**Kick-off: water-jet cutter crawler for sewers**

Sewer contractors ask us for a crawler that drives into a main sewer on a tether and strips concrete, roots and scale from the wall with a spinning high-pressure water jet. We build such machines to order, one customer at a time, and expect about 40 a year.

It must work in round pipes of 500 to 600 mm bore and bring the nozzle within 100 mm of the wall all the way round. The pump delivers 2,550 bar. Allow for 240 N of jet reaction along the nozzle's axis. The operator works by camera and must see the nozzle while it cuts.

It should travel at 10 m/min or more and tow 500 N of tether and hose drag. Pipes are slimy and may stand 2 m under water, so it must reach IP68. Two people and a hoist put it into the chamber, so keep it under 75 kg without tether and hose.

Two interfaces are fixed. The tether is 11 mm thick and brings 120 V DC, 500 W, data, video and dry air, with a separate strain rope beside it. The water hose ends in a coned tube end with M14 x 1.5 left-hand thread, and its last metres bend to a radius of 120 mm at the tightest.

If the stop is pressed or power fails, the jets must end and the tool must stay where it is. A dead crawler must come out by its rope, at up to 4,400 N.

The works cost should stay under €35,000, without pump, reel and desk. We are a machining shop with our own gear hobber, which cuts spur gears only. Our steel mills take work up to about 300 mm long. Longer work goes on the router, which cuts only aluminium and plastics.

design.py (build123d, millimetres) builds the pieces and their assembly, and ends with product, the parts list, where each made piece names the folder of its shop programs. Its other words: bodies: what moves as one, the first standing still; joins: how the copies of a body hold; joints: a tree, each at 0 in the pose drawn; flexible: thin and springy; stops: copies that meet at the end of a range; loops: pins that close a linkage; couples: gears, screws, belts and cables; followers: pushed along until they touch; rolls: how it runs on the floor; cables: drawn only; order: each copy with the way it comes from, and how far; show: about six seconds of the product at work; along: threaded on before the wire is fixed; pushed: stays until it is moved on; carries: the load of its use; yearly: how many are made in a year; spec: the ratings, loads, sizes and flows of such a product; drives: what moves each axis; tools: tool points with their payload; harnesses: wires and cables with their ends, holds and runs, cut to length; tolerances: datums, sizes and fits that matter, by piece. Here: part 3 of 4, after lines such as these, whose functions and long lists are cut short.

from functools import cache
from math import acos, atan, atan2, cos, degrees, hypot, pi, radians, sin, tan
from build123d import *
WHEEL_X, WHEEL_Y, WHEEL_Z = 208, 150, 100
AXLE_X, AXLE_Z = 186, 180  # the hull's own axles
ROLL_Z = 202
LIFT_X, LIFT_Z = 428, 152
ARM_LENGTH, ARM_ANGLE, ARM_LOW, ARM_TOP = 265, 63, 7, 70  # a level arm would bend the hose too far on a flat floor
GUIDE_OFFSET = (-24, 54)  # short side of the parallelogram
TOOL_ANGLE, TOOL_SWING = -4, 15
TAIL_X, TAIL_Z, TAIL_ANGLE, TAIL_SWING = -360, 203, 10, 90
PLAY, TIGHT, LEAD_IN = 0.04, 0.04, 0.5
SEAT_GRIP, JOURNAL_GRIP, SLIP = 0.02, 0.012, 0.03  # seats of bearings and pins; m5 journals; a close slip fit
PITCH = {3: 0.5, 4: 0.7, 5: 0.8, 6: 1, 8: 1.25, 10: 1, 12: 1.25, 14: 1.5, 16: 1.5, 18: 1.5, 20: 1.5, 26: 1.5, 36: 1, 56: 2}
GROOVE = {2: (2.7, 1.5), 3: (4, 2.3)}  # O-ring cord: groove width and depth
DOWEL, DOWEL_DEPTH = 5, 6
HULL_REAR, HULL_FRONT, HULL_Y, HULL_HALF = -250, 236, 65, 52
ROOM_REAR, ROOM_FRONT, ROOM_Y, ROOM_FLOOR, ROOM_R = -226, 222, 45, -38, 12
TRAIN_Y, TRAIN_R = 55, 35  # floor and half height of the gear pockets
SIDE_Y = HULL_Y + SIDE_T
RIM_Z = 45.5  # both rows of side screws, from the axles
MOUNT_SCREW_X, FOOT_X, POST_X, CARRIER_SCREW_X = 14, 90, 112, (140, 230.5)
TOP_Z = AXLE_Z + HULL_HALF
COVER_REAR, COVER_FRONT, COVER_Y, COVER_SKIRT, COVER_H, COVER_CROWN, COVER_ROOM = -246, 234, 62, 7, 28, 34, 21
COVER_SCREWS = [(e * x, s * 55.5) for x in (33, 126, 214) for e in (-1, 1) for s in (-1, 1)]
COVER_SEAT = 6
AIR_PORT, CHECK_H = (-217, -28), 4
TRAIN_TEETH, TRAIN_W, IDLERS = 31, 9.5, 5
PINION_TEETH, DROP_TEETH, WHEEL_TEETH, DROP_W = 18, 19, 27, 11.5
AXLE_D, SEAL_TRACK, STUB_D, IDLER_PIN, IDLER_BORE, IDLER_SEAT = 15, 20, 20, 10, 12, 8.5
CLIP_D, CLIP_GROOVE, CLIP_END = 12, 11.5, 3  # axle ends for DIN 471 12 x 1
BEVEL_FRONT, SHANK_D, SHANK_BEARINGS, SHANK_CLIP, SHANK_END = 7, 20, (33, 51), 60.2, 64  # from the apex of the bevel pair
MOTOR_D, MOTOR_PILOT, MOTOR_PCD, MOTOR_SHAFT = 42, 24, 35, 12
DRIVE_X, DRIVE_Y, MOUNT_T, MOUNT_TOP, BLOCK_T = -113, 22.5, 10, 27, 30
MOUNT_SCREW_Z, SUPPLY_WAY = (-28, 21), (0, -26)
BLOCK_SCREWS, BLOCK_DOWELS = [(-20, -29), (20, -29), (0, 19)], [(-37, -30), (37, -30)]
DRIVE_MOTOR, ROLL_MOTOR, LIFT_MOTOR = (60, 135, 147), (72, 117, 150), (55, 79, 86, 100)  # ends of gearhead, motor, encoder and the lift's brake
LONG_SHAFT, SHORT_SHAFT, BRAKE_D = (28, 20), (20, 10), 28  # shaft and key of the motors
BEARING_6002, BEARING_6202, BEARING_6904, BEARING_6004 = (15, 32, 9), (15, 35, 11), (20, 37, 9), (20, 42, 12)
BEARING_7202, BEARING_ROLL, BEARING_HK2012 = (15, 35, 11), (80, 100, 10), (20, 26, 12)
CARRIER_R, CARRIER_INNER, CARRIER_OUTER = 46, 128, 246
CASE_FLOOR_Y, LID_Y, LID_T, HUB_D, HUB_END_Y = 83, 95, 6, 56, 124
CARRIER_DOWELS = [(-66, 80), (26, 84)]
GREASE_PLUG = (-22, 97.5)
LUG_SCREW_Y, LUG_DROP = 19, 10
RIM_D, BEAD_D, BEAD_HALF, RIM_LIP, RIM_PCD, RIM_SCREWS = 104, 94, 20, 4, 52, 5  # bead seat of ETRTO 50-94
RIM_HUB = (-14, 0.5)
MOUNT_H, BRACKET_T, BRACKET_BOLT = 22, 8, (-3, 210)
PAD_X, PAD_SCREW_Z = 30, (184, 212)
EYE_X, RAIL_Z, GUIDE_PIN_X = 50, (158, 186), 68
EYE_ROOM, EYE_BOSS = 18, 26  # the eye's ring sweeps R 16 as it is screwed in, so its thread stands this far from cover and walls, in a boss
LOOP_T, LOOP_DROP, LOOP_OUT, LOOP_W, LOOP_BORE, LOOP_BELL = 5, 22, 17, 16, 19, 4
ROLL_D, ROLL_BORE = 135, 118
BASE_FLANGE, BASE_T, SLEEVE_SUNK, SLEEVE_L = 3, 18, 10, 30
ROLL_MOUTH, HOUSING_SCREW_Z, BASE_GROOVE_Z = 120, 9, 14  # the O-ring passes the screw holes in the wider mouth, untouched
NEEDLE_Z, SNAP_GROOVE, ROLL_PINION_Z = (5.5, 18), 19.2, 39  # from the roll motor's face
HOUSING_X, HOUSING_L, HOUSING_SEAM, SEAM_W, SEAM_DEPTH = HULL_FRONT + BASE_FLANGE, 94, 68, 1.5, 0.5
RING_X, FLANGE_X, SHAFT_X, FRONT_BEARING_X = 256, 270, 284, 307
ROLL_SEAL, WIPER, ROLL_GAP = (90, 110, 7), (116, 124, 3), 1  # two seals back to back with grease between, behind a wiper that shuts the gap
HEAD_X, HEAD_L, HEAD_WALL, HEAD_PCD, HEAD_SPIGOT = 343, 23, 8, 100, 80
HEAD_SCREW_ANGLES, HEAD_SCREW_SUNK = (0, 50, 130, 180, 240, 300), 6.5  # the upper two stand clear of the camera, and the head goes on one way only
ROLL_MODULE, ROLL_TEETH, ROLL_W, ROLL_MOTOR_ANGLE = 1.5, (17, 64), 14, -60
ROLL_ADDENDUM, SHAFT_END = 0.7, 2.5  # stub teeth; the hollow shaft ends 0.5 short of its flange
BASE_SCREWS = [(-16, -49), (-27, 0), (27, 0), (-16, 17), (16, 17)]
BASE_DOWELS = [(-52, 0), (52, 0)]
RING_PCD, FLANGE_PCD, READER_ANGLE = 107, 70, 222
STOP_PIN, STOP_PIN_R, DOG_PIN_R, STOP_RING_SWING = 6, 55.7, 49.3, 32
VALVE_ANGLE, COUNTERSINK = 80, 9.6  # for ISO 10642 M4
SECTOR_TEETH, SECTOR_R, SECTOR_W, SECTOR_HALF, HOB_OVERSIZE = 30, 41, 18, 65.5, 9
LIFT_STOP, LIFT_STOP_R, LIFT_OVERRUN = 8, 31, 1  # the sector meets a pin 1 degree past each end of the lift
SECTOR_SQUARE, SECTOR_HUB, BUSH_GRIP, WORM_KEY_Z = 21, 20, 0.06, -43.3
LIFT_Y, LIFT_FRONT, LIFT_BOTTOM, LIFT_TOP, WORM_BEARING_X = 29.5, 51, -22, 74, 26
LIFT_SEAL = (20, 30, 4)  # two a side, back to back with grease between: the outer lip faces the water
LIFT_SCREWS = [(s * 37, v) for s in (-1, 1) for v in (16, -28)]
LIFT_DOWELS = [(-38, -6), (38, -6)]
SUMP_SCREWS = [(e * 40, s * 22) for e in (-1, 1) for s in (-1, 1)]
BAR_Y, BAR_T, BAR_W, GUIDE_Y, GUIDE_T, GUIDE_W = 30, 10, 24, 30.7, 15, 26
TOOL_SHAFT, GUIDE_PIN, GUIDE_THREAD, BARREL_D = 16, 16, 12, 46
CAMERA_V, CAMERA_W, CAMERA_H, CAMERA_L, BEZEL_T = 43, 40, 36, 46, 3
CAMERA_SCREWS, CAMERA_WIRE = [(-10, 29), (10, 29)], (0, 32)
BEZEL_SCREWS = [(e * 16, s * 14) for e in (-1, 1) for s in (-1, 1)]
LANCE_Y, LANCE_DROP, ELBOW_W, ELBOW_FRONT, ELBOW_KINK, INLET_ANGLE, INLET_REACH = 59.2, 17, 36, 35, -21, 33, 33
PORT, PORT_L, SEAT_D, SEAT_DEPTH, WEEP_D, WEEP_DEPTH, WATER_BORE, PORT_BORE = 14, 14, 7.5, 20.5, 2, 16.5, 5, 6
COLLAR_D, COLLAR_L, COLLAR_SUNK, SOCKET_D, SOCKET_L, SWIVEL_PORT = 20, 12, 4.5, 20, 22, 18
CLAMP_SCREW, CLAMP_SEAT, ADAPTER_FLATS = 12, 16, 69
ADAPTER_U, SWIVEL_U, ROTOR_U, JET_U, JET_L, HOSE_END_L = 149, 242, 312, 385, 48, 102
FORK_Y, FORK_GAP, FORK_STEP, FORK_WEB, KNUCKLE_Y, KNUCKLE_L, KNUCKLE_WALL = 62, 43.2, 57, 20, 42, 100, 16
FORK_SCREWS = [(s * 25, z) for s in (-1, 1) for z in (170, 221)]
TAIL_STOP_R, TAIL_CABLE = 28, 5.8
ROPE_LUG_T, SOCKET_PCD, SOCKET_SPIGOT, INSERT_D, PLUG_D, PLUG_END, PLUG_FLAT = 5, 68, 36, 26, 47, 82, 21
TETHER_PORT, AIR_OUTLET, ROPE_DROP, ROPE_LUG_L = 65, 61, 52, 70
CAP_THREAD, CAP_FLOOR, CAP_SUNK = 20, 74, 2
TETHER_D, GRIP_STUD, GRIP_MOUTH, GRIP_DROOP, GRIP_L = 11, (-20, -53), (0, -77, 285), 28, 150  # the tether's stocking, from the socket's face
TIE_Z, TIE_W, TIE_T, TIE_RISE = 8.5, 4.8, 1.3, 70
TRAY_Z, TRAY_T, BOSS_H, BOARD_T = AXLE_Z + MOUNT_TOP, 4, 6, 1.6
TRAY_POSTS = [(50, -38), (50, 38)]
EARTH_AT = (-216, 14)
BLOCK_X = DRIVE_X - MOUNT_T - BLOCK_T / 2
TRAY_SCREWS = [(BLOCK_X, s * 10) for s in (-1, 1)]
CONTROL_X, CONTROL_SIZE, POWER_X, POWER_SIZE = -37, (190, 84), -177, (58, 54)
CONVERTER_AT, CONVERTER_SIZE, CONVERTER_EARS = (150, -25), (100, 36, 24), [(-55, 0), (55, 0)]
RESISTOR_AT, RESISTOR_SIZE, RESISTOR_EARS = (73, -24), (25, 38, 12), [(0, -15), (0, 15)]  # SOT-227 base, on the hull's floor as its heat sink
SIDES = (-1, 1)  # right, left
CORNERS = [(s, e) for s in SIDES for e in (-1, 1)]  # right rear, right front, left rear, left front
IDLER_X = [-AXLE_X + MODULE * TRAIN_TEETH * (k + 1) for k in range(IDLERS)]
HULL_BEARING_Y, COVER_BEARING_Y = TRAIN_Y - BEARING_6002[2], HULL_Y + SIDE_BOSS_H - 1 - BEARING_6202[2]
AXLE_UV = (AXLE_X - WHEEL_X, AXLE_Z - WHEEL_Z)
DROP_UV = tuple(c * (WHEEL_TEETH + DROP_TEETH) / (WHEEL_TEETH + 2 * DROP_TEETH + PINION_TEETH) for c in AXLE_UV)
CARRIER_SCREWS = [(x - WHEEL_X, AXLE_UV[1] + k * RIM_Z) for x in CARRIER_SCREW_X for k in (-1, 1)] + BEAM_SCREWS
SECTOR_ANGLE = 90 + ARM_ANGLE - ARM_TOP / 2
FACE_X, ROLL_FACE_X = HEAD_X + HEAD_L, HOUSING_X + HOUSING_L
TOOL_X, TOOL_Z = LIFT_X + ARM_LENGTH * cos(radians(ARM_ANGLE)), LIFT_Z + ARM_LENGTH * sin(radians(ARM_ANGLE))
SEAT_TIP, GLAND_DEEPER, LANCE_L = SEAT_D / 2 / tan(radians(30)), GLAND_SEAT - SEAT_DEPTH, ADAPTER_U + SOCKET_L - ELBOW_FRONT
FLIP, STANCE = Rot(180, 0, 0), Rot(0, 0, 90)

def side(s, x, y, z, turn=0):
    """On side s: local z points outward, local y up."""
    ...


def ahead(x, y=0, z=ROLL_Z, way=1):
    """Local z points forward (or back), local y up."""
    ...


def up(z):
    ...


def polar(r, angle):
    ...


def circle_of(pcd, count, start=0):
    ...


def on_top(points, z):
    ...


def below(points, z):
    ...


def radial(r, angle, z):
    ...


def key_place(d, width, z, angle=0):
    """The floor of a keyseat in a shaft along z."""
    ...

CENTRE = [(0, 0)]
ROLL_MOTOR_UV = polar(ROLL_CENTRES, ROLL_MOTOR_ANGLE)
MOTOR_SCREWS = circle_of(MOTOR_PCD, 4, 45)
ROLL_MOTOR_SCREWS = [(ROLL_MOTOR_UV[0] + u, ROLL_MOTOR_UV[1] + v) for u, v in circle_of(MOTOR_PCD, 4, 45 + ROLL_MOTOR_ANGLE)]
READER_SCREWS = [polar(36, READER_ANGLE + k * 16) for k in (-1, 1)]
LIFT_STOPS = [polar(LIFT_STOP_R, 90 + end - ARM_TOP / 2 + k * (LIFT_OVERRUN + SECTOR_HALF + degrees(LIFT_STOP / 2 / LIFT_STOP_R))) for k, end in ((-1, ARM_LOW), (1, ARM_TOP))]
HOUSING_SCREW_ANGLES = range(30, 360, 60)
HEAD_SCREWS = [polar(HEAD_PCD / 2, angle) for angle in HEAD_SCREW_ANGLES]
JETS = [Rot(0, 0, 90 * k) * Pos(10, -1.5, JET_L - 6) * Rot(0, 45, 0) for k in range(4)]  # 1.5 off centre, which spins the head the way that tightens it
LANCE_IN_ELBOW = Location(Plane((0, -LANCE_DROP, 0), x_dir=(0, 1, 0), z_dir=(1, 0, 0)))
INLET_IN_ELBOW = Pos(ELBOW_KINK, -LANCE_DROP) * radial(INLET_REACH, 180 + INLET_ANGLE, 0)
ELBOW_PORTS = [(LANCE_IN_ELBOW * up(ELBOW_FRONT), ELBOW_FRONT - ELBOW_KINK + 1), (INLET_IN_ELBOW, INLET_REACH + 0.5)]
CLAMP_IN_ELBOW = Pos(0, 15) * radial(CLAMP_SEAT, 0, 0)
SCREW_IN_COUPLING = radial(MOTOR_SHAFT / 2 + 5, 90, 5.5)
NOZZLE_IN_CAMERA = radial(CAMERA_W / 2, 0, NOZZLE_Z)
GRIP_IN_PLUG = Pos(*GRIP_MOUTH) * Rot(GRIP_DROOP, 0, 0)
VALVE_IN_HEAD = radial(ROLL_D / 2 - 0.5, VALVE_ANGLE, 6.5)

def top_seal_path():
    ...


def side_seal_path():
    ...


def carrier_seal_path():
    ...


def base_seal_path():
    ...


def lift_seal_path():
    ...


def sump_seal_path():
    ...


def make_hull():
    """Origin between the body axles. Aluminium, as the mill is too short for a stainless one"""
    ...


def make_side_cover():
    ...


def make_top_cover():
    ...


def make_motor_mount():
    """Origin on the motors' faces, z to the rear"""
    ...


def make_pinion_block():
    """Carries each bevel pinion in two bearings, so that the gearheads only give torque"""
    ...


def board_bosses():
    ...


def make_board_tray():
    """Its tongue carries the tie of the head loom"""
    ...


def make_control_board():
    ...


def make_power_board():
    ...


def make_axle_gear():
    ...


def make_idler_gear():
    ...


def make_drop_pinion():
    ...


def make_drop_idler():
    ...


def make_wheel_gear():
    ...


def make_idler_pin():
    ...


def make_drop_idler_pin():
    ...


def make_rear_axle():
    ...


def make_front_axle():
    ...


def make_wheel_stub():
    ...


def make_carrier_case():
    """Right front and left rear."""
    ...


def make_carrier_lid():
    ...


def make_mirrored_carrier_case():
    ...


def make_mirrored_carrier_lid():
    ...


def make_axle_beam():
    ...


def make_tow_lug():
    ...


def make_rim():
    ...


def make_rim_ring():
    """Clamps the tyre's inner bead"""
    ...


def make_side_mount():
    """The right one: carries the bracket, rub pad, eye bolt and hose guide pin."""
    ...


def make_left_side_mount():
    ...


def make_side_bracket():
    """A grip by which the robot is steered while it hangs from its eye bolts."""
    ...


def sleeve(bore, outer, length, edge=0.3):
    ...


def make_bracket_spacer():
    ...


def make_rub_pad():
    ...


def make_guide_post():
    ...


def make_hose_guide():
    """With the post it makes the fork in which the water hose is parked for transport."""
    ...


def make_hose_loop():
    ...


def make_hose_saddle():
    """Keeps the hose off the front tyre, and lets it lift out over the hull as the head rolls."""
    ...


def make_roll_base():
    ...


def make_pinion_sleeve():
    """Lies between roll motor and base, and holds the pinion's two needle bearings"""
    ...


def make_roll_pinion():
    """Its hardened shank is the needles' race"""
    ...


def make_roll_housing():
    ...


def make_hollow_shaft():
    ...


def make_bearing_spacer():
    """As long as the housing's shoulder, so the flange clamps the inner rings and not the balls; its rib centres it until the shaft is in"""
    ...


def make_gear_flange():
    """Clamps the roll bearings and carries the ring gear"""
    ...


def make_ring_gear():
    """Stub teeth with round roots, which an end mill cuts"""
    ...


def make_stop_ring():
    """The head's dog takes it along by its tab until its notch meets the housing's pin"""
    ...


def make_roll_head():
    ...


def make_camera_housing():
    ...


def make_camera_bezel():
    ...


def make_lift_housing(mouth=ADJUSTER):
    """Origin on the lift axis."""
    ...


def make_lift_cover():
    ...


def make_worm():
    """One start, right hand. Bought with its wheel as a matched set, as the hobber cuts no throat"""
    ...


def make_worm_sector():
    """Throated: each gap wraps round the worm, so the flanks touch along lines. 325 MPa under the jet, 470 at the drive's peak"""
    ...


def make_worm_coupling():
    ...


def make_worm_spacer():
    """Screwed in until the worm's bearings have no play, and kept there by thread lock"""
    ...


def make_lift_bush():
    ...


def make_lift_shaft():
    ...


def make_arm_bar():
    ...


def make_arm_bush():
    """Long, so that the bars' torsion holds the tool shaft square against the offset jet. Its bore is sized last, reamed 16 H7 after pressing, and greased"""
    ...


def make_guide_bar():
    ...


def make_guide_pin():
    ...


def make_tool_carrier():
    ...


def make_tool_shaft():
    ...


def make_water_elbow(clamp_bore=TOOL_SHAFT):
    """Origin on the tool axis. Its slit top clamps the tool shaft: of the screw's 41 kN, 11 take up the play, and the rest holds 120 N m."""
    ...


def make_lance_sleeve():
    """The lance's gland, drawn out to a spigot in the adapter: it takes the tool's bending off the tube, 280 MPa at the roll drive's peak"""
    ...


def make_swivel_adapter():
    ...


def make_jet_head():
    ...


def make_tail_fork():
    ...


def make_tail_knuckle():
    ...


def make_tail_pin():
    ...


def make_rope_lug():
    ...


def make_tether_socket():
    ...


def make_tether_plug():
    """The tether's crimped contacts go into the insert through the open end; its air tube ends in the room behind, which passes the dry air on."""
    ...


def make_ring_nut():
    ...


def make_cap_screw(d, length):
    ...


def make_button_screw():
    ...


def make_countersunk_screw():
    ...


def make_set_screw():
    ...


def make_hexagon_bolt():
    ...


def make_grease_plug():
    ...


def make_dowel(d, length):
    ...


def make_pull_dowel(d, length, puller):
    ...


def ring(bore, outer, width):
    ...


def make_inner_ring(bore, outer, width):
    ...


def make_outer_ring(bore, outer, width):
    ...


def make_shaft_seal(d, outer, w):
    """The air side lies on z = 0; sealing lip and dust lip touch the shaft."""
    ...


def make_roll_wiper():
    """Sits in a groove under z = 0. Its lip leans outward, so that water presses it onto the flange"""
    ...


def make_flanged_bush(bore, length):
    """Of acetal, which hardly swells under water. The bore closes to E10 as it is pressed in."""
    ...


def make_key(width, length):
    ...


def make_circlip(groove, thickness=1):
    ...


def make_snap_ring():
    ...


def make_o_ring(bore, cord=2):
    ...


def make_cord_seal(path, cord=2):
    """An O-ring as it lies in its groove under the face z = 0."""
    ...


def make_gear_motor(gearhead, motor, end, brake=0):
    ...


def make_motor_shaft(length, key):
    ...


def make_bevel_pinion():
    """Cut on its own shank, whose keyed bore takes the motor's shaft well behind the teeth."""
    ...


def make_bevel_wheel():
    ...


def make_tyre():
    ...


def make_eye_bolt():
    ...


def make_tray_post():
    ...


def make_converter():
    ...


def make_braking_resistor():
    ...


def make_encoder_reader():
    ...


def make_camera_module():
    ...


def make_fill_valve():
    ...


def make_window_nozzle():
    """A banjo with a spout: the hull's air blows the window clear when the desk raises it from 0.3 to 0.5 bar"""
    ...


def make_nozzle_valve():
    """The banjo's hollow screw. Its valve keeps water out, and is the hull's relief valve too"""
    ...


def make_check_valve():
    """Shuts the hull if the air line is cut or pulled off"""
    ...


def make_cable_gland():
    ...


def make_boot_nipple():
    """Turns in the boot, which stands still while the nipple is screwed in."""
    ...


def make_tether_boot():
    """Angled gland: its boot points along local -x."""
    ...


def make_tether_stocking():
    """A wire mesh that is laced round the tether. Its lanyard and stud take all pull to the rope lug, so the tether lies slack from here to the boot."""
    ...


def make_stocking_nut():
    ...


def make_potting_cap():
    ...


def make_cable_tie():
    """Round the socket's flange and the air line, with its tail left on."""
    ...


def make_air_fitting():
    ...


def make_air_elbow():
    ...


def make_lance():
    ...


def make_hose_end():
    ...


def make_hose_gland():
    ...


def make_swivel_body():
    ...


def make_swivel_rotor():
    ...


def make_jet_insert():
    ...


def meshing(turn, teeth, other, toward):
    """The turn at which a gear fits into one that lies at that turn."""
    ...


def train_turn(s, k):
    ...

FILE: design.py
def corner_turns(s, e):
    """Body axle, drop idler and wheel."""
    toward = degrees(atan2(-AXLE_UV[1], s * e * AXLE_UV[0]))
    axle = train_turn(s, IDLERS + 1 if e > 0 else 0)
    idler = meshing(axle, PINION_TEETH, DROP_TEETH, toward)
    return axle, idler, meshing(idler, DROP_TEETH, WHEEL_TEETH, toward)


def on_carriers(y, points=CENTRE, turn=None):
    return [side(s, e * (WHEEL_X + u), y, WHEEL_Z + v, 0 if turn is None else corner_turns(s, e)[turn]) for s, e in CORNERS for u, v in points]


def on_axles(y):
    return on_carriers(y, [AXLE_UV], 0)


def on_wheels(y):
    return on_carriers(y, CENTRE, 2)


def on_idlers(y):
    return [side(s, x, y, AXLE_Z, train_turn(s, k + 1)) for s in SIDES for k, x in enumerate(IDLER_X)]


def on_sides(y, points, turn=0):
    return [side(s, x, y, z, turn) for s in SIDES for x, z in points]


def on_roll(x, points=CENTRE, way=1):
    return [ahead(x, u, ROLL_Z + v, way) for u, v in points]


def each(places, *within):
    return [place * local for place in places for local in within]


BEVEL_APEX = [ahead(-AXLE_X, s * DRIVE_Y, AXLE_Z) * Rot(0, 0, 90 + 90 * s) for s in SIDES]
ROLL_MOTOR_AT = on_roll(HULL_FRONT + SLEEVE_SUNK - SLEEVE_L, [ROLL_MOTOR_UV])[0]
ROLL_PINION_AT = ROLL_MOTOR_AT * Rot(0, 0, ROLL_MOTOR_ANGLE * (1 - ROLL_TEETH[1] / ROLL_TEETH[0]))
WORM_AT = ahead(LIFT_X) * Rot(0, 0, 270 + SECTOR_TEETH * (SECTOR_ANGLE - 90))
SECTOR_AT = side(-1, LIFT_X, 0, LIFT_Z, SECTOR_ANGLE)
BARS_AT = [side(s, LIFT_X, BAR_Y, LIFT_Z, 90 + s * (90 - ARM_ANGLE)) for s in SIDES]
GUIDE_ENDS = [(x + GUIDE_OFFSET[0], z + GUIDE_OFFSET[1]) for x, z in ((LIFT_X, LIFT_Z), (TOOL_X, TOOL_Z))]
GUIDE_AT = side(-1, GUIDE_ENDS[0][0], GUIDE_Y, GUIDE_ENDS[0][1], ARM_ANGLE)
TOOL_AT = side(-1, TOOL_X, 0, TOOL_Z)
ELBOW_AT = TOOL_AT * up(-LANCE_Y) * Rot(0, 0, TOOL_ANGLE)
LANCE_AT = ELBOW_AT * LANCE_IN_ELBOW
CAMERA_AT = ahead(FACE_X, 0, ROLL_Z + CAMERA_V)
TAIL_AT = Pos(TAIL_X, 0, TAIL_Z) * Rot(0, TAIL_ANGLE, 0)
PLUG_AT = TAIL_AT * ahead(-KNUCKLE_L, 0, 0, -1)
GRIP_AT = PLUG_AT * GRIP_IN_PLUG
TAIL_STOP = tuple(a + b for a, b in zip((TAIL_X, TAIL_Z), polar(TAIL_STOP_R, 180 - TAIL_ANGLE)))
FLOOR_Z, BOARD_Z = AXLE_Z + ROOM_FLOOR, TRAY_Z + TRAY_T + BOSS_H
ROWS = (AXLE_Z - RIM_Z, AXLE_Z + RIM_Z)
HOSE_Y, HOSE_Z = LID_Y + LID_T + LOOP_OUT, ROWS[1] - LOOP_DROP
LIFT_MOTOR_X, GEAR_Y, DROP_Y = FACE_X - HEAD_WALL, TRAIN_Y + 0.25, CASE_FLOOR_Y + 0.25

PLACES = {
    "Hull": [up(AXLE_Z)],
    "Side cover": on_sides(HULL_Y, [(0, AXLE_Z)]),
    "Side cover O-ring": on_sides(HULL_Y, [(0, AXLE_Z)]),
    "Side cover screw": on_sides(SIDE_Y, [(x, z) for x in (-POST_X, FOOT_X) for z in ROWS] + [(-FOOT_X, ROWS[1])]) + [side(1, POST_X, SIDE_Y, z) for z in ROWS],
    "Top cover": [up(TOP_Z)],
    "Top cover O-ring": [up(TOP_Z)],
    "Top cover screw": on_top(COVER_SCREWS, TOP_Z + COVER_SEAT),
    "Check valve": on_top([AIR_PORT], TOP_Z + COVER_H),
    "Air elbow": on_top([AIR_PORT], TOP_Z + COVER_H + CHECK_H),
    "Motor mount": [ahead(DRIVE_X, 0, AXLE_Z, -1)],
    "Motor mount screw": on_sides(TRAIN_Y - 5.3, [(BLOCK_X, AXLE_Z + z) for z in MOUNT_SCREW_Z]),
    "Pinion block": [ahead(DRIVE_X - MOUNT_T, 0, AXLE_Z, -1)],
    "Pinion block screw": each([ahead(DRIVE_X - MOUNT_T, 0, AXLE_Z, -1)], *on_top(BLOCK_SCREWS, BLOCK_T - 9)),
    "Pinion block dowel": each([ahead(DRIVE_X - MOUNT_T, 0, AXLE_Z, -1)], *on_top(BLOCK_DOWELS, -DOWEL_DEPTH)),
    "Drive motor": each(BEVEL_APEX, up(DRIVE_X + AXLE_X) * FLIP),
    "Drive motor shaft": each(BEVEL_APEX, up(DRIVE_X + AXLE_X) * FLIP),
    "Drive motor screw": each(BEVEL_APEX, *below(MOTOR_SCREWS, DRIVE_X + AXLE_X - 3.6)),
    "Bevel pinion": BEVEL_APEX,
    "Pinion bearing outer ring": each(BEVEL_APEX, *map(up, SHANK_BEARINGS)),
    "Pinion bearing inner ring": each(BEVEL_APEX, *map(up, SHANK_BEARINGS)),
    "Shank circlip": each(BEVEL_APEX, up(SHANK_CLIP)),
    "Bevel wheel": on_axles(DRIVE_Y)[::2],
    "Bevel circlip": on_axles(DRIVE_Y + BEVEL_FRONT - 1.1)[::2],
    "Rear axle": on_axles(0)[::2],
    "Front axle": on_axles(0)[1::2],
    "Axle gear": on_axles(GEAR_Y),
    "Hull bearing outer ring": on_axles(HULL_BEARING_Y),
    "Hull bearing inner ring": on_axles(HULL_BEARING_Y),
    "Cover bearing outer ring": on_axles(COVER_BEARING_Y),
    "Cover bearing inner ring": on_axles(COVER_BEARING_Y),
    "Axle seal": each(on_axles(HULL_Y + 5), FLIP),
    "Idler pin": on_idlers(TRAIN_Y - IDLER_SEAT),
    "Idler gear": on_idlers(GEAR_Y),
    "Idler bush": on_idlers(TRAIN_Y + 1),
    "Carrier case": on_carriers(SIDE_Y)[1:3],
    "Mirrored carrier case": on_carriers(SIDE_Y)[::3],
    "Carrier lid": on_carriers(LID_Y)[1:3],
    "Mirrored carrier lid": on_carriers(LID_Y)[::3],
    "Carrier O-ring": [p * Rot(0, 0, (1 + s * e) * degrees(atan2(*AXLE_UV))) for p, (s, e) in zip(on_carriers(LID_Y), CORNERS)],
    "Pilot O-ring": on_axles(SIDE_Y + 0.5),
    "Carrier dowel": on_carriers(LID_Y - DOWEL_DEPTH - 0.5, CARRIER_DOWELS),
    "Carrier screw": [side(s, e * (WHEEL_X + u), LID_Y + LID_T, WHEEL_Z + v) for s, e in CORNERS for k, (u, v) in enumerate(CARRIER_SCREWS) if (s, k) != (1, 1)],
    "Hose loop": [ahead(-CARRIER_SCREW_X[0], LID_Y + LID_T, ROWS[1])],
    "Hose saddle": [ahead(CARRIER_SCREW_X[0], LID_Y + LID_T, ROWS[1])],
    "Hose loop screw": on_carriers(LID_Y + LID_T + LOOP_T, CARRIER_SCREWS[1:2])[2:],
    "Grease plug": on_carriers(LID_Y + LID_T, [GREASE_PLUG]),
    "Drop pinion": on_axles(DROP_Y),
    "Pinion circlip": on_axles(LID_Y),
    "Drop idler pin": on_carriers(CASE_FLOOR_Y - IDLER_SEAT, [DROP_UV]),
    "Drop idler": on_carriers(DROP_Y, [DROP_UV], 1),
    "Drop idler bush": on_carriers(CASE_FLOOR_Y + 1, [DROP_UV], 1),
    "Wheel stub": on_wheels(0),
    "Wheel gear": on_wheels(DROP_Y),
    "Case bearing outer ring": on_wheels(CASE_FLOOR_Y - BEARING_6004[2]),
    "Case bearing inner ring": on_wheels(CASE_FLOOR_Y - BEARING_6004[2]),

    "Lid bearing outer ring": on_wheels(LID_Y),
    "Lid bearing inner ring": on_wheels(LID_Y),
    "Wheel seal": each(on_wheels(HUB_END_Y - 7.5), FLIP) + on_wheels(HUB_END_Y - 7.5),
    "Rim": on_wheels(WHEEL_Y),
    "Rim ring": on_wheels(WHEEL_Y - BEAD_HALF - 5),
    "Rim screw": each(on_wheels(WHEEL_Y), *on_top(circle_of(RIM_PCD, RIM_SCREWS), RIM_HUB[1])),
    "Tyre": on_carriers(WHEEL_Y),
    "Wheel washer": on_wheels(WHEEL_Y + RIM_HUB[1]),
    "Wheel bolt": on_wheels(WHEEL_Y + RIM_HUB[1] + 2),
    "Axle beam": [Pos(e * WHEEL_X, 0, WHEEL_Z) * Rot(0, 0, 90 + 90 * e) for e in (-1, 1)],
    "Tow lug": [ahead(-WHEEL_X - CARRIER_R, 0, WHEEL_Z - LUG_DROP, -1)],
    "Tow lug screw": [ahead(-WHEEL_X - CARRIER_R - 13, s * LUG_SCREW_Y, WHEEL_Z - LUG_DROP, -1) for s in SIDES],
    "Side mount": [side(-1, 0, SIDE_Y, 0)],
    "Left side mount": [side(1, 0, SIDE_Y, 0)],
    "Side mount screw": on_sides(SIDE_Y + 10, [(x, z) for x in (-MOUNT_SCREW_X, MOUNT_SCREW_X) for z in ROWS]) + [side(-1, POST_X, SIDE_Y + 10, z) for z in ROWS],
    "Side bracket": [side(-1, 0, y, 0) for y in (SIDE_Y + MOUNT_H, -SIDE_Y - MOUNT_H - BRACKET_T)],
    "Bracket spacer": on_sides(SIDE_Y, [(-FOOT_X, ROWS[0])]),
    "Bracket screw": on_sides(SIDE_Y + MOUNT_H + BRACKET_T, [(-FOOT_X, ROWS[0])]),
    "Bracket bolt": on_sides(SIDE_Y + MOUNT_H + BRACKET_T, [BRACKET_BOLT]),
    "Rub pad": on_sides(SIDE_Y + MOUNT_H, [(PAD_X, sum(PAD_SCREW_Z) / 2)]),
    "Rub pad screw": on_sides(SIDE_Y + MOUNT_H + 4, [(PAD_X, z) for z in PAD_SCREW_Z]),
    "Guide post": [side(-1, POST_X, SIDE_Y, AXLE_Z)],
    "Hose guide": [Pos(GUIDE_PIN_X, -SIDE_Y - MOUNT_H / 2, RAIL_Z[1])],
    "Eye bolt": below([(EYE_X, s * (SIDE_Y + EYE_ROOM)) for s in SIDES], RAIL_Z[0]),
    "Roll base": on_roll(HULL_FRONT),
    "Roll base screw": on_roll(ROOM_FRONT, BASE_SCREWS, -1),
    "Roll base dowel": on_roll(HULL_FRONT - DOWEL_DEPTH, BASE_DOWELS),
    "Roll base O-ring": on_roll(HULL_FRONT + 1),
    "Roll housing": on_roll(HOUSING_X),
    "Roll housing O-ring": on_roll(HULL_FRONT + BASE_GROOVE_Z + GROOVE[2][0] / 2),
    "Roll housing screw": each(on_roll(HULL_FRONT), *[radial(ROLL_D / 2 - (COUNTERSINK - 8.96) / 2, a, HOUSING_SCREW_Z) for a in HOUSING_SCREW_ANGLES]),
    "Roll motor": [ROLL_MOTOR_AT * Rot(0, 0, ROLL_MOTOR_ANGLE)],
    "Roll motor shaft": [ROLL_PINION_AT],
    "Roll motor screw": on_roll(HULL_FRONT + BASE_T - 4.4, ROLL_MOTOR_SCREWS),
    "Roll pinion": [ROLL_PINION_AT],
    "Pinion sleeve": [ROLL_MOTOR_AT * Rot(0, 0, ROLL_MOTOR_ANGLE)],
    "Needle bearing": each([ROLL_MOTOR_AT], *map(up, NEEDLE_Z)),
    "Pinion snap ring": [ROLL_PINION_AT * up(NEEDLE_Z[0] - 1.45)],
    "Ring gear": on_roll(RING_X),
    "Ring gear screw": on_roll(FLANGE_X + 3.5, circle_of(RING_PCD, 8, 22.5)),
    "Ring gear dowel": on_roll(FLANGE_X - DOWEL_DEPTH, circle_of(RING_PCD, 2)),
    "Gear flange": on_roll(FLANGE_X),
    "Gear flange screw": on_roll(FLANGE_X + 7.4, circle_of(FLANGE_PCD, 6), -1),
    "Gear flange dowel": on_roll(SHAFT_X - SHAFT_END - DOWEL_DEPTH, circle_of(FLANGE_PCD, 2, 90)),
    "Dog pin": on_roll(FLANGE_X + 0.5, [(0, DOG_PIN_R)]),
    "Roll stop pin": on_roll(SHAFT_X - 5, [(0, STOP_PIN_R)]),
    "Stop ring": on_roll(SHAFT_X - 6.3),
    "Encoder ring": on_roll(FLANGE_X),
    "Encoder reader": on_roll(HULL_FRONT + BASE_T),
    "Reader screw": on_roll(HULL_FRONT + BASE_T + 2.5, READER_SCREWS),
    "Roll bearing outer ring": [ahead(SHAFT_X), ahead(FRONT_BEARING_X)],
    "Roll bearing inner ring": [ahead(SHAFT_X), ahead(FRONT_BEARING_X)],
    "Bearing spacer": on_roll(SHAFT_X + BEARING_ROLL[2]),
    "Roll seal": [ahead(ROLL_FACE_X - ROLL_SEAL[2], way=k) for k in (-1, 1)],
    "Roll wiper": on_roll(ROLL_FACE_X),
    "Hollow shaft": on_roll(SHAFT_X),
    "Roll head": on_roll(HEAD_X),
    "Head O-ring": on_roll(HEAD_X - 3.65),
    "Head screw": on_roll(FACE_X - HEAD_SCREW_SUNK, HEAD_SCREWS),
    "Fill valve": [ahead(HEAD_X) * VALVE_IN_HEAD],
    "Camera housing": [CAMERA_AT],
    "Camera screw": on_roll(LIFT_MOTOR_X - 1, CAMERA_SCREWS, -1),
    "Camera screw seal": on_roll(LIFT_MOTOR_X, CAMERA_SCREWS, -1),
    "Camera O-ring": on_roll(FACE_X + 0.5, [CAMERA_WIRE]),
    "Camera module": [CAMERA_AT * up(24)],
    "Window O-ring": [CAMERA_AT * up(CAMERA_L - 3.5)],
    "Camera window": [CAMERA_AT * up(CAMERA_L - 3)],
    "Camera bezel": [CAMERA_AT * up(CAMERA_L)],
    "Bezel screw": each([CAMERA_AT], *on_top(BEZEL_SCREWS, CAMERA_L + BEZEL_T)),
    "Window nozzle": [CAMERA_AT * NOZZLE_IN_CAMERA],
    "Nozzle valve": [CAMERA_AT * NOZZLE_IN_CAMERA],
    "Lift motor": on_roll(LIFT_MOTOR_X),
    "Lift motor shaft": [WORM_AT * up(LIFT_MOTOR_X - LIFT_X)],
    "Lift motor screw": on_roll(FACE_X - 4.4, MOTOR_SCREWS),
    "Lift housing": [Pos(LIFT_X, 0, LIFT_Z)],
    "Lift housing O-ring": on_roll(FACE_X, way=-1),
    "Lift housing screw": on_roll(FACE_X + 15, LIFT_SCREWS),
    "Lift housing dowel": on_roll(FACE_X - DOWEL_DEPTH, LIFT_DOWELS),
    "Lift cover": below([(LIFT_X, 0)], LIFT_Z + LIFT_BOTTOM),
    "Lift cover O-ring": below([(LIFT_X, 0)], LIFT_Z + LIFT_BOTTOM),
    "Lift cover screw": each([Pos(LIFT_X, 0, LIFT_Z)], *below(SUMP_SCREWS, LIFT_BOTTOM - 3)),
    "Worm": [WORM_AT],
    "Worm key": [WORM_AT * key_place(MOTOR_SHAFT, 4, WORM_KEY_Z)],
    "Worm coupling": [WORM_AT * up(FACE_X + 1 - LIFT_X)],
    "Coupling set screw": [WORM_AT * up(FACE_X + 1 - LIFT_X) * SCREW_IN_COUPLING],
    "Worm spacer": on_roll(FACE_X + 1.5),
    "Worm bearing outer ring": [ahead(LIFT_X - WORM_BEARING_X, way=-1), ahead(LIFT_X + WORM_BEARING_X)],
    "Worm bearing inner ring": [ahead(LIFT_X - WORM_BEARING_X, way=-1), ahead(LIFT_X + WORM_BEARING_X)],
    "Worm sector": [SECTOR_AT],
    "Lift shaft": [SECTOR_AT],
    "Lift bush": on_sides(SECTOR_W / 2 + 0.2, [(LIFT_X, LIFT_Z)]),
    "Lift stop pin": [side(1, LIFT_X + x, LIFT_Y - 50, LIFT_Z + z) for x, z in LIFT_STOPS],
    "Lift seal": each(on_sides(LIFT_Y - LIFT_SEAL[2], [(LIFT_X, LIFT_Z)]), FLIP, up(0)),
    "Arm bar": BARS_AT,
    "Arm bush": each(BARS_AT, Pos(ARM_LENGTH, 0, BAR_T)),
    "Arm washer": each(BARS_AT, up(BAR_T)),
    "Arm bolt": each(BARS_AT, up(BAR_T + 2)),
    "Guide bar": [GUIDE_AT],
    "Guide bush": each([GUIDE_AT], *below([(0, 0), (ARM_LENGTH, 0)], 0)),
    "Guide pin": on_sides(LIFT_Y, GUIDE_ENDS)[:2],
    "Tool carrier": [TOOL_AT],
    "Tool shaft": [TOOL_AT],
    "Cross pin": [TOOL_AT * radial(-20, 0, 0)],
    "Pitch stop key": [TOOL_AT * key_place(TOOL_SHAFT, 5, -LANCE_Y, 180)],
    "Elbow circlip": [TOOL_AT * up(-LANCE_Y - ELBOW_W / 2 - 1.1)],
    "Water elbow": [ELBOW_AT],
    "Clamp screw": [ELBOW_AT * CLAMP_IN_ELBOW],
    "Hose end": [ELBOW_AT * INLET_IN_ELBOW],
    "Hose gland": [ELBOW_AT * INLET_IN_ELBOW],
    "Tube collar": [ELBOW_AT * port * up(-COLLAR_SUNK - COLLAR_L) for port, _ in ELBOW_PORTS],
    "Lance": [LANCE_AT * up(ELBOW_FRONT)],
    "Lance sleeve": [LANCE_AT * up(ELBOW_FRONT)],
    "Swivel adapter": [LANCE_AT * up(ADAPTER_U)],
    "Swivel body": [LANCE_AT * up(SWIVEL_U)],
    "Swivel rotor": [LANCE_AT * up(ROTOR_U)],
    "Jet head": [LANCE_AT * up(JET_U)],
    "Jet insert": each([LANCE_AT * up(JET_U)], *JETS),
    "Tail fork": [Pos(TAIL_X, 0, TAIL_Z)],
    "Fork screw": [ahead(HULL_REAR - FORK_WEB, y, z, -1) for y, z in FORK_SCREWS],
    "Fork O-ring": [ahead(HULL_REAR - 0.5, 0, TAIL_Z)],
    "Cable gland": [ahead(HULL_REAR - FORK_WEB, 0, TAIL_Z, -1), PLUG_AT * up(-KNUCKLE_WALL) * FLIP],
    "Tail knuckle": [TAIL_AT],
    "Tail bush": on_sides(KNUCKLE_Y, [(TAIL_X, TAIL_Z)]),
    "Tail pin": on_sides(FORK_STEP, [(TAIL_X, TAIL_Z)]),
    "Tail stop pin": on_sides(KNUCKLE_Y - 4.5, [TAIL_STOP]),
    "Rope lug": [PLUG_AT],
    "Tether socket": [PLUG_AT],
    "Socket screw": each([PLUG_AT], *on_top(circle_of(SOCKET_PCD, 6, 30), 8.6)),
    "Socket O-ring": [PLUG_AT * up(-4.15), PLUG_AT * up(25.85)],
    "Socket key pin": [PLUG_AT * Pos(0, 22.5, 22)],
    "Socket insert": [PLUG_AT * up(8)],
    "Plug insert": [PLUG_AT * up(22)],
    "Tether plug": [PLUG_AT],
    "Ring nut": [PLUG_AT],
    "Potting cap": [PLUG_AT * up(PLUG_END - CAP_SUNK)],
    "Tether boot": [PLUG_AT * radial(PLUG_FLAT, -90, TETHER_PORT)],
    "Boot nipple": [PLUG_AT * radial(PLUG_FLAT, -90, TETHER_PORT)],
    "Tether stocking": [PLUG_AT],
    "Stocking nut": each([PLUG_AT], *below([GRIP_STUD], 0)),
    "Air fitting": [PLUG_AT * radial(PLUG_FLAT, 90, AIR_OUTLET)],
    "Cable tie": [PLUG_AT * up(TIE_Z)],
    "Converter": on_top([CONVERTER_AT], FLOOR_Z),
    "Converter screw": each(on_top([CONVERTER_AT], FLOOR_Z), *on_top(CONVERTER_EARS, 3)),
    "Braking resistor": on_top([RESISTOR_AT], FLOOR_Z),
    "Resistor screw": each(on_top([RESISTOR_AT], FLOOR_Z), *on_top(RESISTOR_EARS, 3)),
    "Earth washer": on_top([EARTH_AT], FLOOR_Z),
    "Earth screw": on_top([EARTH_AT], FLOOR_Z + 1.3),
    "Tray post": on_top(TRAY_POSTS, FLOOR_Z),
    "Board tray": [up(TRAY_Z)],
    "Tray screw": on_top(TRAY_SCREWS + TRAY_POSTS, TRAY_Z + TRAY_T),
    "Control board": [Pos(CONTROL_X, 0, BOARD_Z)],
    "Power board": [Pos(POWER_X, 0, BOARD_Z)],
    "Board screw": on_top(board_bosses(), BOARD_Z + BOARD_T),
}


def placed(name, piece):
    return [STANCE * place * piece for place in PLACES[name]]


if __name__ == "__main__":
    assembly = Compound(children=[
        *placed("Hull", make_hull()),  # Hull
        *placed("Side cover", make_side_cover()),  # Side cover
        *placed("Side cover O-ring", make_cord_seal(side_seal_path())),  # Side cover O-ring
        *placed("Side cover screw", make_button_screw()),  # Side cover screw
        *placed("Top cover", make_top_cover()),  # Top cover
        *placed("Top cover O-ring", make_cord_seal(top_seal_path(), 3)),  # Top cover O-ring
        *placed("Top cover screw", make_cap_screw(5, 16)),  # Top cover screw
        *placed("Check valve", make_check_valve()),  # Check valve
        *placed("Air elbow", make_air_elbow()),  # Air elbow
        *placed("Motor mount", make_motor_mount()),  # Motor mount
        *placed("Motor mount screw", make_cap_screw(5, 12)),  # Motor mount screw
        *placed("Pinion block", make_pinion_block()),  # Pinion block
        *placed("Pinion block screw", make_cap_screw(5, 30)),  # Pinion block screw
        *placed("Pinion block dowel", make_dowel(5, 12)),  # Pinion block dowel
        *placed("Drive motor", make_gear_motor(*DRIVE_MOTOR)),  # Drive motor
        *placed("Drive motor shaft", make_motor_shaft(*LONG_SHAFT)),  # Drive motor shaft
        *placed("Drive motor screw", make_cap_screw(4, 10)),  # Drive motor screw
        *placed("Bevel pinion", make_bevel_pinion()),  # Bevel pinion
        *placed("Pinion bearing outer ring", make_outer_ring(*BEARING_6904)),  # Pinion bearing outer ring
        *placed("Pinion bearing inner ring", make_inner_ring(*BEARING_6904)),  # Pinion bearing inner ring
        *placed("Shank circlip", make_circlip(19, 1.2)),  # Shank circlip
        *placed("Bevel wheel", make_bevel_wheel()),  # Bevel wheel
        *placed("Bevel circlip", make_circlip(CLIP_GROOVE)),  # Bevel circlip
        *placed("Rear axle", make_rear_axle()),  # Rear axle
        *placed("Front axle", make_front_axle()),  # Front axle
        *placed("Axle gear", make_axle_gear()),  # Axle gear
        *placed("Hull bearing outer ring", make_outer_ring(*BEARING_6002)),  # Hull bearing outer ring
        *placed("Hull bearing inner ring", make_inner_ring(*BEARING_6002)),  # Hull bearing inner ring
        *placed("Cover bearing outer ring", make_outer_ring(*BEARING_6202)),  # Cover bearing outer ring
        *placed("Cover bearing inner ring", make_inner_ring(*BEARING_6202)),  # Cover bearing inner ring
        *placed("Axle seal", make_shaft_seal(SEAL_TRACK, 35, 5)),  # Axle seal
        *placed("Idler pin", make_idler_pin()),  # Idler pin
        *placed("Idler gear", make_idler_gear()),  # Idler gear
        *placed("Idler bush", sleeve(IDLER_PIN + PLAY, IDLER_BORE + TIGHT, 8)),  # Idler bush
        *placed("Carrier case", make_carrier_case()),  # Carrier case
        *placed("Mirrored carrier case", make_mirrored_carrier_case()),  # Mirrored carrier case
        *placed("Carrier lid", make_carrier_lid()),  # Carrier lid
        *placed("Mirrored carrier lid", make_mirrored_carrier_lid()),  # Mirrored carrier lid
        *placed("Carrier O-ring", make_cord_seal(carrier_seal_path())),  # Carrier O-ring
        *placed("Pilot O-ring", make_o_ring(46)),  # Pilot O-ring
        *placed("Carrier dowel", make_dowel(5, 12)),  # Carrier dowel
        *placed("Carrier screw", make_cap_screw(6, 45)),  # Carrier screw
        *placed("Hose loop", make_hose_loop()),  # Hose loop
        *placed("Hose saddle", make_hose_saddle()),  # Hose saddle
        *placed("Hose loop screw", make_cap_screw(6, 50)),  # Hose loop screw
        *placed("Grease plug", make_grease_plug()),  # Grease plug
        *placed("Drop pinion", make_drop_pinion()),  # Drop pinion
        *placed("Pinion circlip", make_circlip(CLIP_GROOVE)),  # Pinion circlip
        *placed("Drop idler pin", make_drop_idler_pin()),  # Drop idler pin
        *placed("Drop idler", make_drop_idler()),  # Drop idler
        *placed("Drop idler bush", sleeve(IDLER_PIN + PLAY, IDLER_BORE + TIGHT, 10)),  # Drop idler bush
        *placed("Wheel stub", make_wheel_stub()),  # Wheel stub
        *placed("Wheel gear", make_wheel_gear()),  # Wheel gear
        *placed("Case bearing outer ring", make_outer_ring(*BEARING_6004)),  # Case bearing outer ring
        *placed("Case bearing inner ring", make_inner_ring(*BEARING_6004)),  # Case bearing inner ring
        *placed("Lid bearing outer ring", make_outer_ring(*BEARING_6004)),  # Lid bearing outer ring
        *placed("Lid bearing inner ring", make_inner_ring(*BEARING_6004)),  # Lid bearing inner ring
        *placed("Wheel seal", make_shaft_seal(20, 35, 7)),  # Wheel seal
        *placed("Rim", make_rim()),  # Rim
        *placed("Rim ring", make_rim_ring()),  # Rim ring
        *placed("Rim screw", make_cap_screw(5, 25)),  # Rim screw
        *placed("Tyre", make_tyre()),  # Tyre
        *placed("Wheel washer", ring(8.4, 24, 2)),  # Wheel washer
        *placed("Wheel bolt", make_hexagon_bolt()),  # Wheel bolt
        *placed("Axle beam", make_axle_beam()),  # Axle beam
        *placed("Tow lug", make_tow_lug()),  # Tow lug
        *placed("Tow lug screw", make_cap_screw(6, 25)),  # Tow lug screw
        *placed("Side mount", make_side_mount()),  # Side mount
        *placed("Left side mount", make_left_side_mount()),  # Left side mount
        *placed("Side mount screw", make_cap_screw(6, 25)),  # Side mount screw
        *placed("Side bracket", make_side_bracket()),  # Side bracket
        *placed("Bracket spacer", make_bracket_spacer()),  # Bracket spacer
        *placed("Bracket screw", make_cap_screw(6, 45)),  # Bracket screw
        *placed("Bracket bolt", make_hexagon_bolt()),  # Bracket bolt
        *placed("Rub pad", make_rub_pad()),  # Rub pad
        *placed("Rub pad screw", make_cap_screw(4, 10)),  # Rub pad screw
        *placed("Guide post", make_guide_post()),  # Guide post
        *placed("Hose guide", make_hose_guide()),  # Hose guide
        *placed("Eye bolt", make_eye_bolt()),  # Eye bolt
        *placed("Roll base", make_roll_base()),  # Roll base
        *placed("Roll base screw", make_cap_screw(6, 25)),  # Roll base screw
        *placed("Roll base dowel", make_dowel(5, 12)),  # Roll base dowel
        *placed("Roll base O-ring", make_cord_seal(base_seal_path())),  # Roll base O-ring
        *placed("Roll housing", make_roll_housing()),  # Roll housing
        *placed("Roll housing O-ring", make_o_ring(115)),  # Roll housing O-ring
        *placed("Roll housing screw", make_countersunk_screw()),  # Roll housing screw
        *placed("Roll motor", make_gear_motor(*ROLL_MOTOR)),  # Roll motor
        *placed("Roll motor shaft", make_motor_shaft(*LONG_SHAFT)),  # Roll motor shaft
        *placed("Roll motor screw", make_cap_screw(4, 40)),  # Roll motor screw
        *placed("Roll pinion", make_roll_pinion()),  # Roll pinion
        *placed("Pinion sleeve", make_pinion_sleeve()),  # Pinion sleeve
        *placed("Needle bearing", sleeve(SHANK_D + SLIP, *BEARING_HK2012[1:])),  # Needle bearing
        *placed("Pinion snap ring", make_snap_ring()),  # Pinion snap ring
        *placed("Ring gear", make_ring_gear()),  # Ring gear
        *placed("Ring gear screw", make_cap_screw(3, 8)),  # Ring gear screw
        *placed("Ring gear dowel", make_dowel(4, 12)),  # Ring gear dowel
        *placed("Gear flange", make_gear_flange()),  # Gear flange
        *placed("Gear flange screw", make_cap_screw(5, 12)),  # Gear flange screw
        *placed("Gear flange dowel", make_dowel(5, 12)),  # Gear flange dowel
        *placed("Dog pin", make_dowel(STOP_PIN, 12)),  # Dog pin
        *placed("Roll stop pin", make_dowel(STOP_PIN, 14)),  # Roll stop pin
        *placed("Stop ring", make_stop_ring()),  # Stop ring
        *placed("Encoder ring", ring(80, 90, 2)),  # Encoder ring
        *placed("Encoder reader", make_encoder_reader()),  # Encoder reader
        *placed("Reader screw", make_cap_screw(3, 8)),  # Reader screw
        *placed("Roll bearing outer ring", make_outer_ring(*BEARING_ROLL)),  # Roll bearing outer ring
        *placed("Roll bearing inner ring", make_inner_ring(*BEARING_ROLL)),  # Roll bearing inner ring
        *placed("Bearing spacer", make_bearing_spacer()),  # Bearing spacer
        *placed("Roll seal", make_shaft_seal(*ROLL_SEAL)),  # Roll seal
        *placed("Roll wiper", make_roll_wiper()),  # Roll wiper
        *placed("Hollow shaft", make_hollow_shaft()),  # Hollow shaft
        *placed("Roll head", make_roll_head()),  # Roll head
        *placed("Head O-ring", make_o_ring(77)),  # Head O-ring
        *placed("Head screw", make_cap_screw(6, 25)),  # Head screw
        *placed("Fill valve", make_fill_valve()),  # Fill valve
        *placed("Camera housing", make_camera_housing()),  # Camera housing
        *placed("Camera screw", make_cap_screw(4, 16)),  # Camera screw
        *placed("Camera screw seal", ring(4.1, 7, 1)),  # Camera screw seal
        *placed("Camera O-ring", make_o_ring(6)),  # Camera O-ring
        *placed("Camera module", make_camera_module()),  # Camera module
        *placed("Window O-ring", make_o_ring(28)),  # Window O-ring
        *placed("Camera window", ring(0, 32, 3)),  # Camera window
        *placed("Camera bezel", make_camera_bezel()),  # Camera bezel
        *placed("Bezel screw", make_cap_screw(3, 8)),  # Bezel screw
        *placed("Window nozzle", make_window_nozzle()),  # Window nozzle
        *placed("Nozzle valve", make_nozzle_valve()),  # Nozzle valve
        *placed("Lift motor", make_gear_motor(*LIFT_MOTOR)),  # Lift motor
        *placed("Lift motor shaft", make_motor_shaft(*SHORT_SHAFT)),  # Lift motor shaft
        *placed("Lift motor screw", make_cap_screw(4, 10)),  # Lift motor screw
        *placed("Lift housing", make_lift_housing()),  # Lift housing
        *placed("Lift housing O-ring", make_cord_seal(lift_seal_path())),  # Lift housing O-ring
        *placed("Lift housing screw", make_cap_screw(6, 25)),  # Lift housing screw
        *placed("Lift housing dowel", make_dowel(5, 12)),  # Lift housing dowel
        *placed("Lift cover", make_lift_cover()),  # Lift cover
        *placed("Lift cover O-ring", make_cord_seal(sump_seal_path())),  # Lift cover O-ring
        *placed("Lift cover screw", make_cap_screw(4, 10)),  # Lift cover screw
        *placed("Worm", make_worm()),  # Worm
        *placed("Worm key", make_key(4, 10)),  # Worm key
        *placed("Worm coupling", make_worm_coupling()),  # Worm coupling
        *placed("Coupling set screw", make_set_screw()),  # Coupling set screw
        *placed("Worm spacer", make_worm_spacer()),  # Worm spacer
        *placed("Worm bearing outer ring", make_outer_ring(*BEARING_7202)),  # Worm bearing outer ring
        *placed("Worm bearing inner ring", make_inner_ring(*BEARING_7202)),  # Worm bearing inner ring
        *placed("Worm sector", make_worm_sector()),  # Worm sector
        *placed("Lift shaft", make_lift_shaft()),  # Lift shaft
        *placed("Lift bush", make_lift_bush()),  # Lift bush
        *placed("Lift stop pin", make_pull_dowel(LIFT_STOP, 50, 5)),  # Lift stop pin
        *placed("Lift seal", make_shaft_seal(*LIFT_SEAL)),  # Lift seal
        *placed("Arm bar", make_arm_bar()),  # Arm bar
        *placed("Arm bush", make_arm_bush()),  # Arm bush
        *placed("Arm washer", ring(8.4, 24, 2)),  # Arm washer
        *placed("Arm bolt", make_hexagon_bolt()),  # Arm bolt
        *placed("Guide bar", make_guide_bar()),  # Guide bar
        *placed("Guide bush", make_flanged_bush(GUIDE_PIN, 15)),  # Guide bush
        *placed("Guide pin", make_guide_pin()),  # Guide pin
        *placed("Tool carrier", make_tool_carrier()),  # Tool carrier
        *placed("Tool shaft", make_tool_shaft()),  # Tool shaft
        *placed("Cross pin", make_dowel(6, 40)),  # Cross pin
        *placed("Pitch stop key", make_key(5, 25)),  # Pitch stop key
        *placed("Elbow circlip", make_circlip(15.2)),  # Elbow circlip
        *placed("Water elbow", make_water_elbow()),  # Water elbow
        *placed("Clamp screw", make_cap_screw(CLAMP_SCREW, 35)),  # Clamp screw
        *placed("Hose end", make_hose_end()),  # Hose end
        *placed("Hose gland", make_hose_gland()),  # Hose gland
        *placed("Tube collar", sleeve(PORT, COLLAR_D, COLLAR_L)),  # Tube collar
        *placed("Lance", make_lance()),  # Lance
        *placed("Lance sleeve", make_lance_sleeve()),  # Lance sleeve
        *placed("Swivel adapter", make_swivel_adapter()),  # Swivel adapter
        *placed("Swivel body", make_swivel_body()),  # Swivel body
        *placed("Swivel rotor", make_swivel_rotor()),  # Swivel rotor
        *placed("Jet head", make_jet_head()),  # Jet head
        *placed("Jet insert", make_jet_insert()),  # Jet insert
        *placed("Tail fork", make_tail_fork()),  # Tail fork
        *placed("Fork screw", make_cap_screw(8, 35)),  # Fork screw
        *placed("Fork O-ring", make_o_ring(22)),  # Fork O-ring
        *placed("Cable gland", make_cable_gland()),  # Cable gland
        *placed("Tail knuckle", make_tail_knuckle()),  # Tail knuckle
        *placed("Tail bush", make_flanged_bush(TOOL_SHAFT, 9)),  # Tail bush
        *placed("Tail pin", make_tail_pin()),  # Tail pin
        *placed("Tail stop pin", make_pull_dowel(6, 20, 4)),  # Tail stop pin
        *placed("Rope lug", make_rope_lug()),  # Rope lug
        *placed("Tether socket", make_tether_socket()),  # Tether socket
        *placed("Socket screw", make_cap_screw(4, 16)),  # Socket screw
        *placed("Socket O-ring", make_o_ring(33)),  # Socket O-ring
        *placed("Socket key pin", make_dowel(4, 16)),  # Socket key pin
        *placed("Socket insert", ring(0, INSERT_D - 0.1, 14)),  # Socket insert
        *placed("Plug insert", ring(0, INSERT_D - 0.1, 14)),  # Plug insert
        *placed("Tether plug", make_tether_plug()),  # Tether plug
        *placed("Ring nut", make_ring_nut()),  # Ring nut
        *placed("Potting cap", make_potting_cap()),  # Potting cap
        *placed("Tether boot", make_tether_boot()),  # Tether boot
        *placed("Boot nipple", make_boot_nipple()),  # Boot nipple
        *placed("Tether stocking", make_tether_stocking()),  # Tether stocking
        *placed("Stocking nut", make_stocking_nut()),  # Stocking nut
        *placed("Air fitting", make_air_fitting()),  # Air fitting
        *placed("Cable tie", make_cable_tie()),  # Cable tie
        *placed("Converter", make_converter()),  # Converter
        *placed("Converter screw", make_cap_screw(4, 10)),  # Converter screw
        *placed("Braking resistor", make_braking_resistor()),  # Braking resistor
        *placed("Resistor screw", make_cap_screw(4, 10)),  # Resistor screw
        *placed("Earth washer", ring(4.3, 8, 0.5)),  # Earth washer
        *placed("Earth screw", make_cap_screw(4, 8)),  # Earth screw
        *placed("Tray post", make_tray_post()),  # Tray post

        *placed("Board tray", make_board_tray()),  # Board tray
        *placed("Tray screw", make_cap_screw(4, 10)),  # Tray screw
        *placed("Control board", make_control_board()),  # Control board
        *placed("Power board", make_power_board()),  # Power board
        *placed("Board screw", make_cap_screw(3, 8)),  # Board screw
    ])


# ---- The product
def copies(*names, only=None):
    return [f"{name}-{k}" for name in names for k in only or range(1, len(PLACES[name]) + 1)]


def place_of(copy):
    name, _, number = copy.rpartition("-")
    return PLACES[name][int(number) - 1]


def point(place):
    return [round(c, 3) for c in (STANCE * place).position]


def spot(x, y, z):
    return point(Pos(x, y, z))


def way(place, sense=1):
    return [round(sense * c, 6) for c in Plane(STANCE * place).z_dir]


def fit(*names, sense=1, travel=60, only=None):
    """Steps that bring each piece's copies in along their own z; those from one side go together."""
    steps = []
    for name in names:
        sides = {}
        for copy in copies(name, only=only):
            sides.setdefault(tuple(way(place_of(copy), sense)), []).append(copy)
        steps += [{"put": group, "from": list(source), "travel": travel} for source, group in sides.items()]
    return steps


def fit_unit(*names, sense=1, travel=60, only=None):
    """The same for the parts of a bought unit."""
    return [{"put": list(parts), "from": way(place_of(parts[0]), sense), "travel": travel} for parts in zip(*[copies(name, only=only) for name in names])]


def fit_bearing(name, **how):
    return fit_unit(f"{name} outer ring", f"{name} inner ring", **how)


def group(name, first, steps, source, travel=120):
    return [{"group": name, "steps": [{"put": [first]}, *steps]}, {"put": [f"@{name}"], "from": source, "travel": travel}]


def made(folder, material, finish, *threads):
    return {"folder": folder, "material": material, "finish": finish, **({"threads": list(threads)} if threads else {})}


def bought(name, material, finish, grams, *threads):
    return {"bought": name, "material": material, "finish": finish, "grams": grams, **({"threads": list(threads)} if threads else {})}


def standard(name):
    return {"bought": name, "finish": "stainless steel"}


def locked(name):
    return standard(f"{name} A2, thread lock")


def thread(male, d, z0, z1, at=(0, 0)):
    return {"male": male, "d": d, "pitch": PITCH[d], "from": [*at, z0], "to": [*at, z1]}


def held(*features, datums=()):
    return {"general": "ISO 2768-mK", "features": [feature for kind in features for feature in kind], **({"datums": list(datums)} if datums else {})}


def sized(size, *skins, **more):
    return [{"at": at, "size": size, **more} for at in skins]


def faced(place, *faces):
    return [{"at": at, "place": place} for at in faces]


def hinge(name, on, copy, axis, **more):
    return {"name": name, "type": "hinge", "on": on, "moves": more.pop("moves", name), "at": point(place_of(copy)), "axis": axis, **more}


def geared(follows, drive, ratio, *between):
    return {"follows": follows, "drive": drive, "ratio": ratio, "between": list(between)}


ALUMINIUM, STAINLESS, SHAFT_STEEL, GEAR_STEEL = "aluminium 6061-T6", "stainless steel 304", "stainless steel 420", "case-hardening steel 16MnCr5"
PALE, DARK, BLUE_GREY, BLASTED = "#b9bbbf anodised aluminium", "#5c5f66 anodised aluminium", "#9aa6b8 anodised aluminium", "#c2c3c6 stainless steel"
MOTOR_THREADS = [thread(False, 4, 0, -8, at) for at in MOTOR_SCREWS]
COLLAR_THREAD = thread(True, PORT, 0, -GLAND_DEEPER - PORT_L)
DRIVE_UNIT = "brushless planetary gear motor 42 mm, 48 V, 150 W, 66:1, 58 rpm, 15 N m, Hall encoder"
ROLL_UNIT = "brushless planetary gear motor 42 mm, 48 V, 60 W, 213:1, 18 rpm, 17 N m, Hall encoder, spring brake"
LIFT_UNIT = "brushless planetary gear motor 42 mm, 48 V, 50 W, 81:1, 47 rpm, 7.3 N m, Hall sensors, absolute multi-turn encoder, spring brake"
ENCODER_UNIT = "absolute multi-turn magnetic encoder ring and reader 90, keeps its turn count without power, serial output, 5 V 0.6 W"
SWIVEL_UNIT = "self-rotating water swivel 2800 bar, inlet M18 x 1.5, outlet M14 x 1.5, with bearings, carbide seal and viscous brake"
BOOT_UNIT = "angled cable gland M16 x 1.5 with swivel nipple and bend boot, IP68"
CIRCLIP = bought("shaft circlip DIN 471 12 x 1, groove 11.5 x 1.1", "spring steel", "blackened spring steel", 0.5) | {"flexible": True}
SIDE_NAMES = ["right", "left"]
CORNER_NAMES = ["right rear", "right front", "left rear", "left front"]
CASES, LIDS = ([f"Mirrored carrier {kind}-1", f"Carrier {kind}-1", f"Carrier {kind}-2", f"Mirrored carrier {kind}-2"] for kind in ("case", "lid"))
FORWARD, BACK, LEFT, RIGHT, ABOVE, DOWN = spot(1, 0, 0), spot(-1, 0, 0), spot(0, 1, 0), spot(0, -1, 0), spot(0, 0, 1), spot(0, 0, -1)
NOZZLE_TIP = point(LANCE_AT * up(JET_U + JET_L))
HOSE_START, ROPE_EYE = ELBOW_AT * INLET_IN_ELBOW * up(HOSE_END_L), PLUG_AT * Pos(0, -ROPE_DROP, ROPE_LUG_T)

bodies = {
    "hull": ["Hull-1"],
    "tail": copies("Tail knuckle", "Tail bush", "Rope lug", "Tether socket", "Socket screw", "Socket O-ring", "Socket key pin", "Socket insert", "Plug insert", "Tether plug",
                   "Ring nut", "Potting cap", "Tether boot", "Boot nipple", "Tether stocking", "Stocking nut", "Air fitting", "Cable tie") + ["Cable gland-2"],
    "head": copies("Hollow shaft", "Roll bearing inner ring", "Bearing spacer", "Gear flange", "Gear flange screw", "Gear flange dowel", "Dog pin", "Ring gear", "Ring gear screw", "Ring gear dowel",
                   "Encoder ring", "Roll head", "Head O-ring", "Head screw", "Fill valve", "Camera housing", "Camera screw", "Camera screw seal", "Camera O-ring", "Camera module", "Window O-ring",
                   "Camera window", "Camera bezel", "Bezel screw", "Lift motor", "Lift motor screw", "Lift housing", "Lift housing O-ring", "Lift housing screw",
                   "Lift housing dowel", "Lift cover", "Lift cover O-ring", "Lift cover screw", "Worm spacer", "Worm bearing outer ring", "Lift bush", "Lift stop pin", "Lift seal",
                   "Window nozzle", "Nozzle valve") + ["Guide pin-1"],
    "roll motor": copies("Roll motor shaft", "Roll pinion", "Pinion snap ring"),
    "stop ring": ["Stop ring-1"],
    "worm": copies("Worm", "Worm key", "Worm coupling", "Coupling set screw", "Worm bearing inner ring", "Lift motor shaft"),
    "arm": copies("Lift shaft", "Worm sector", "Arm bar", "Arm bush", "Arm washer", "Arm bolt"),
    "guide bar": copies("Guide bar", "Guide bush"),
    "tool carrier": copies("Tool carrier", "Tool shaft", "Cross pin", "Pitch stop key", "Elbow circlip") + ["Guide pin-2"],
    "lance": copies("Water elbow", "Clamp screw", "Hose end", "Hose gland", "Tube collar", "Lance", "Lance sleeve", "Swivel adapter", "Swivel body"),
    "nozzle": copies("Swivel rotor", "Jet head", "Jet insert"),
}
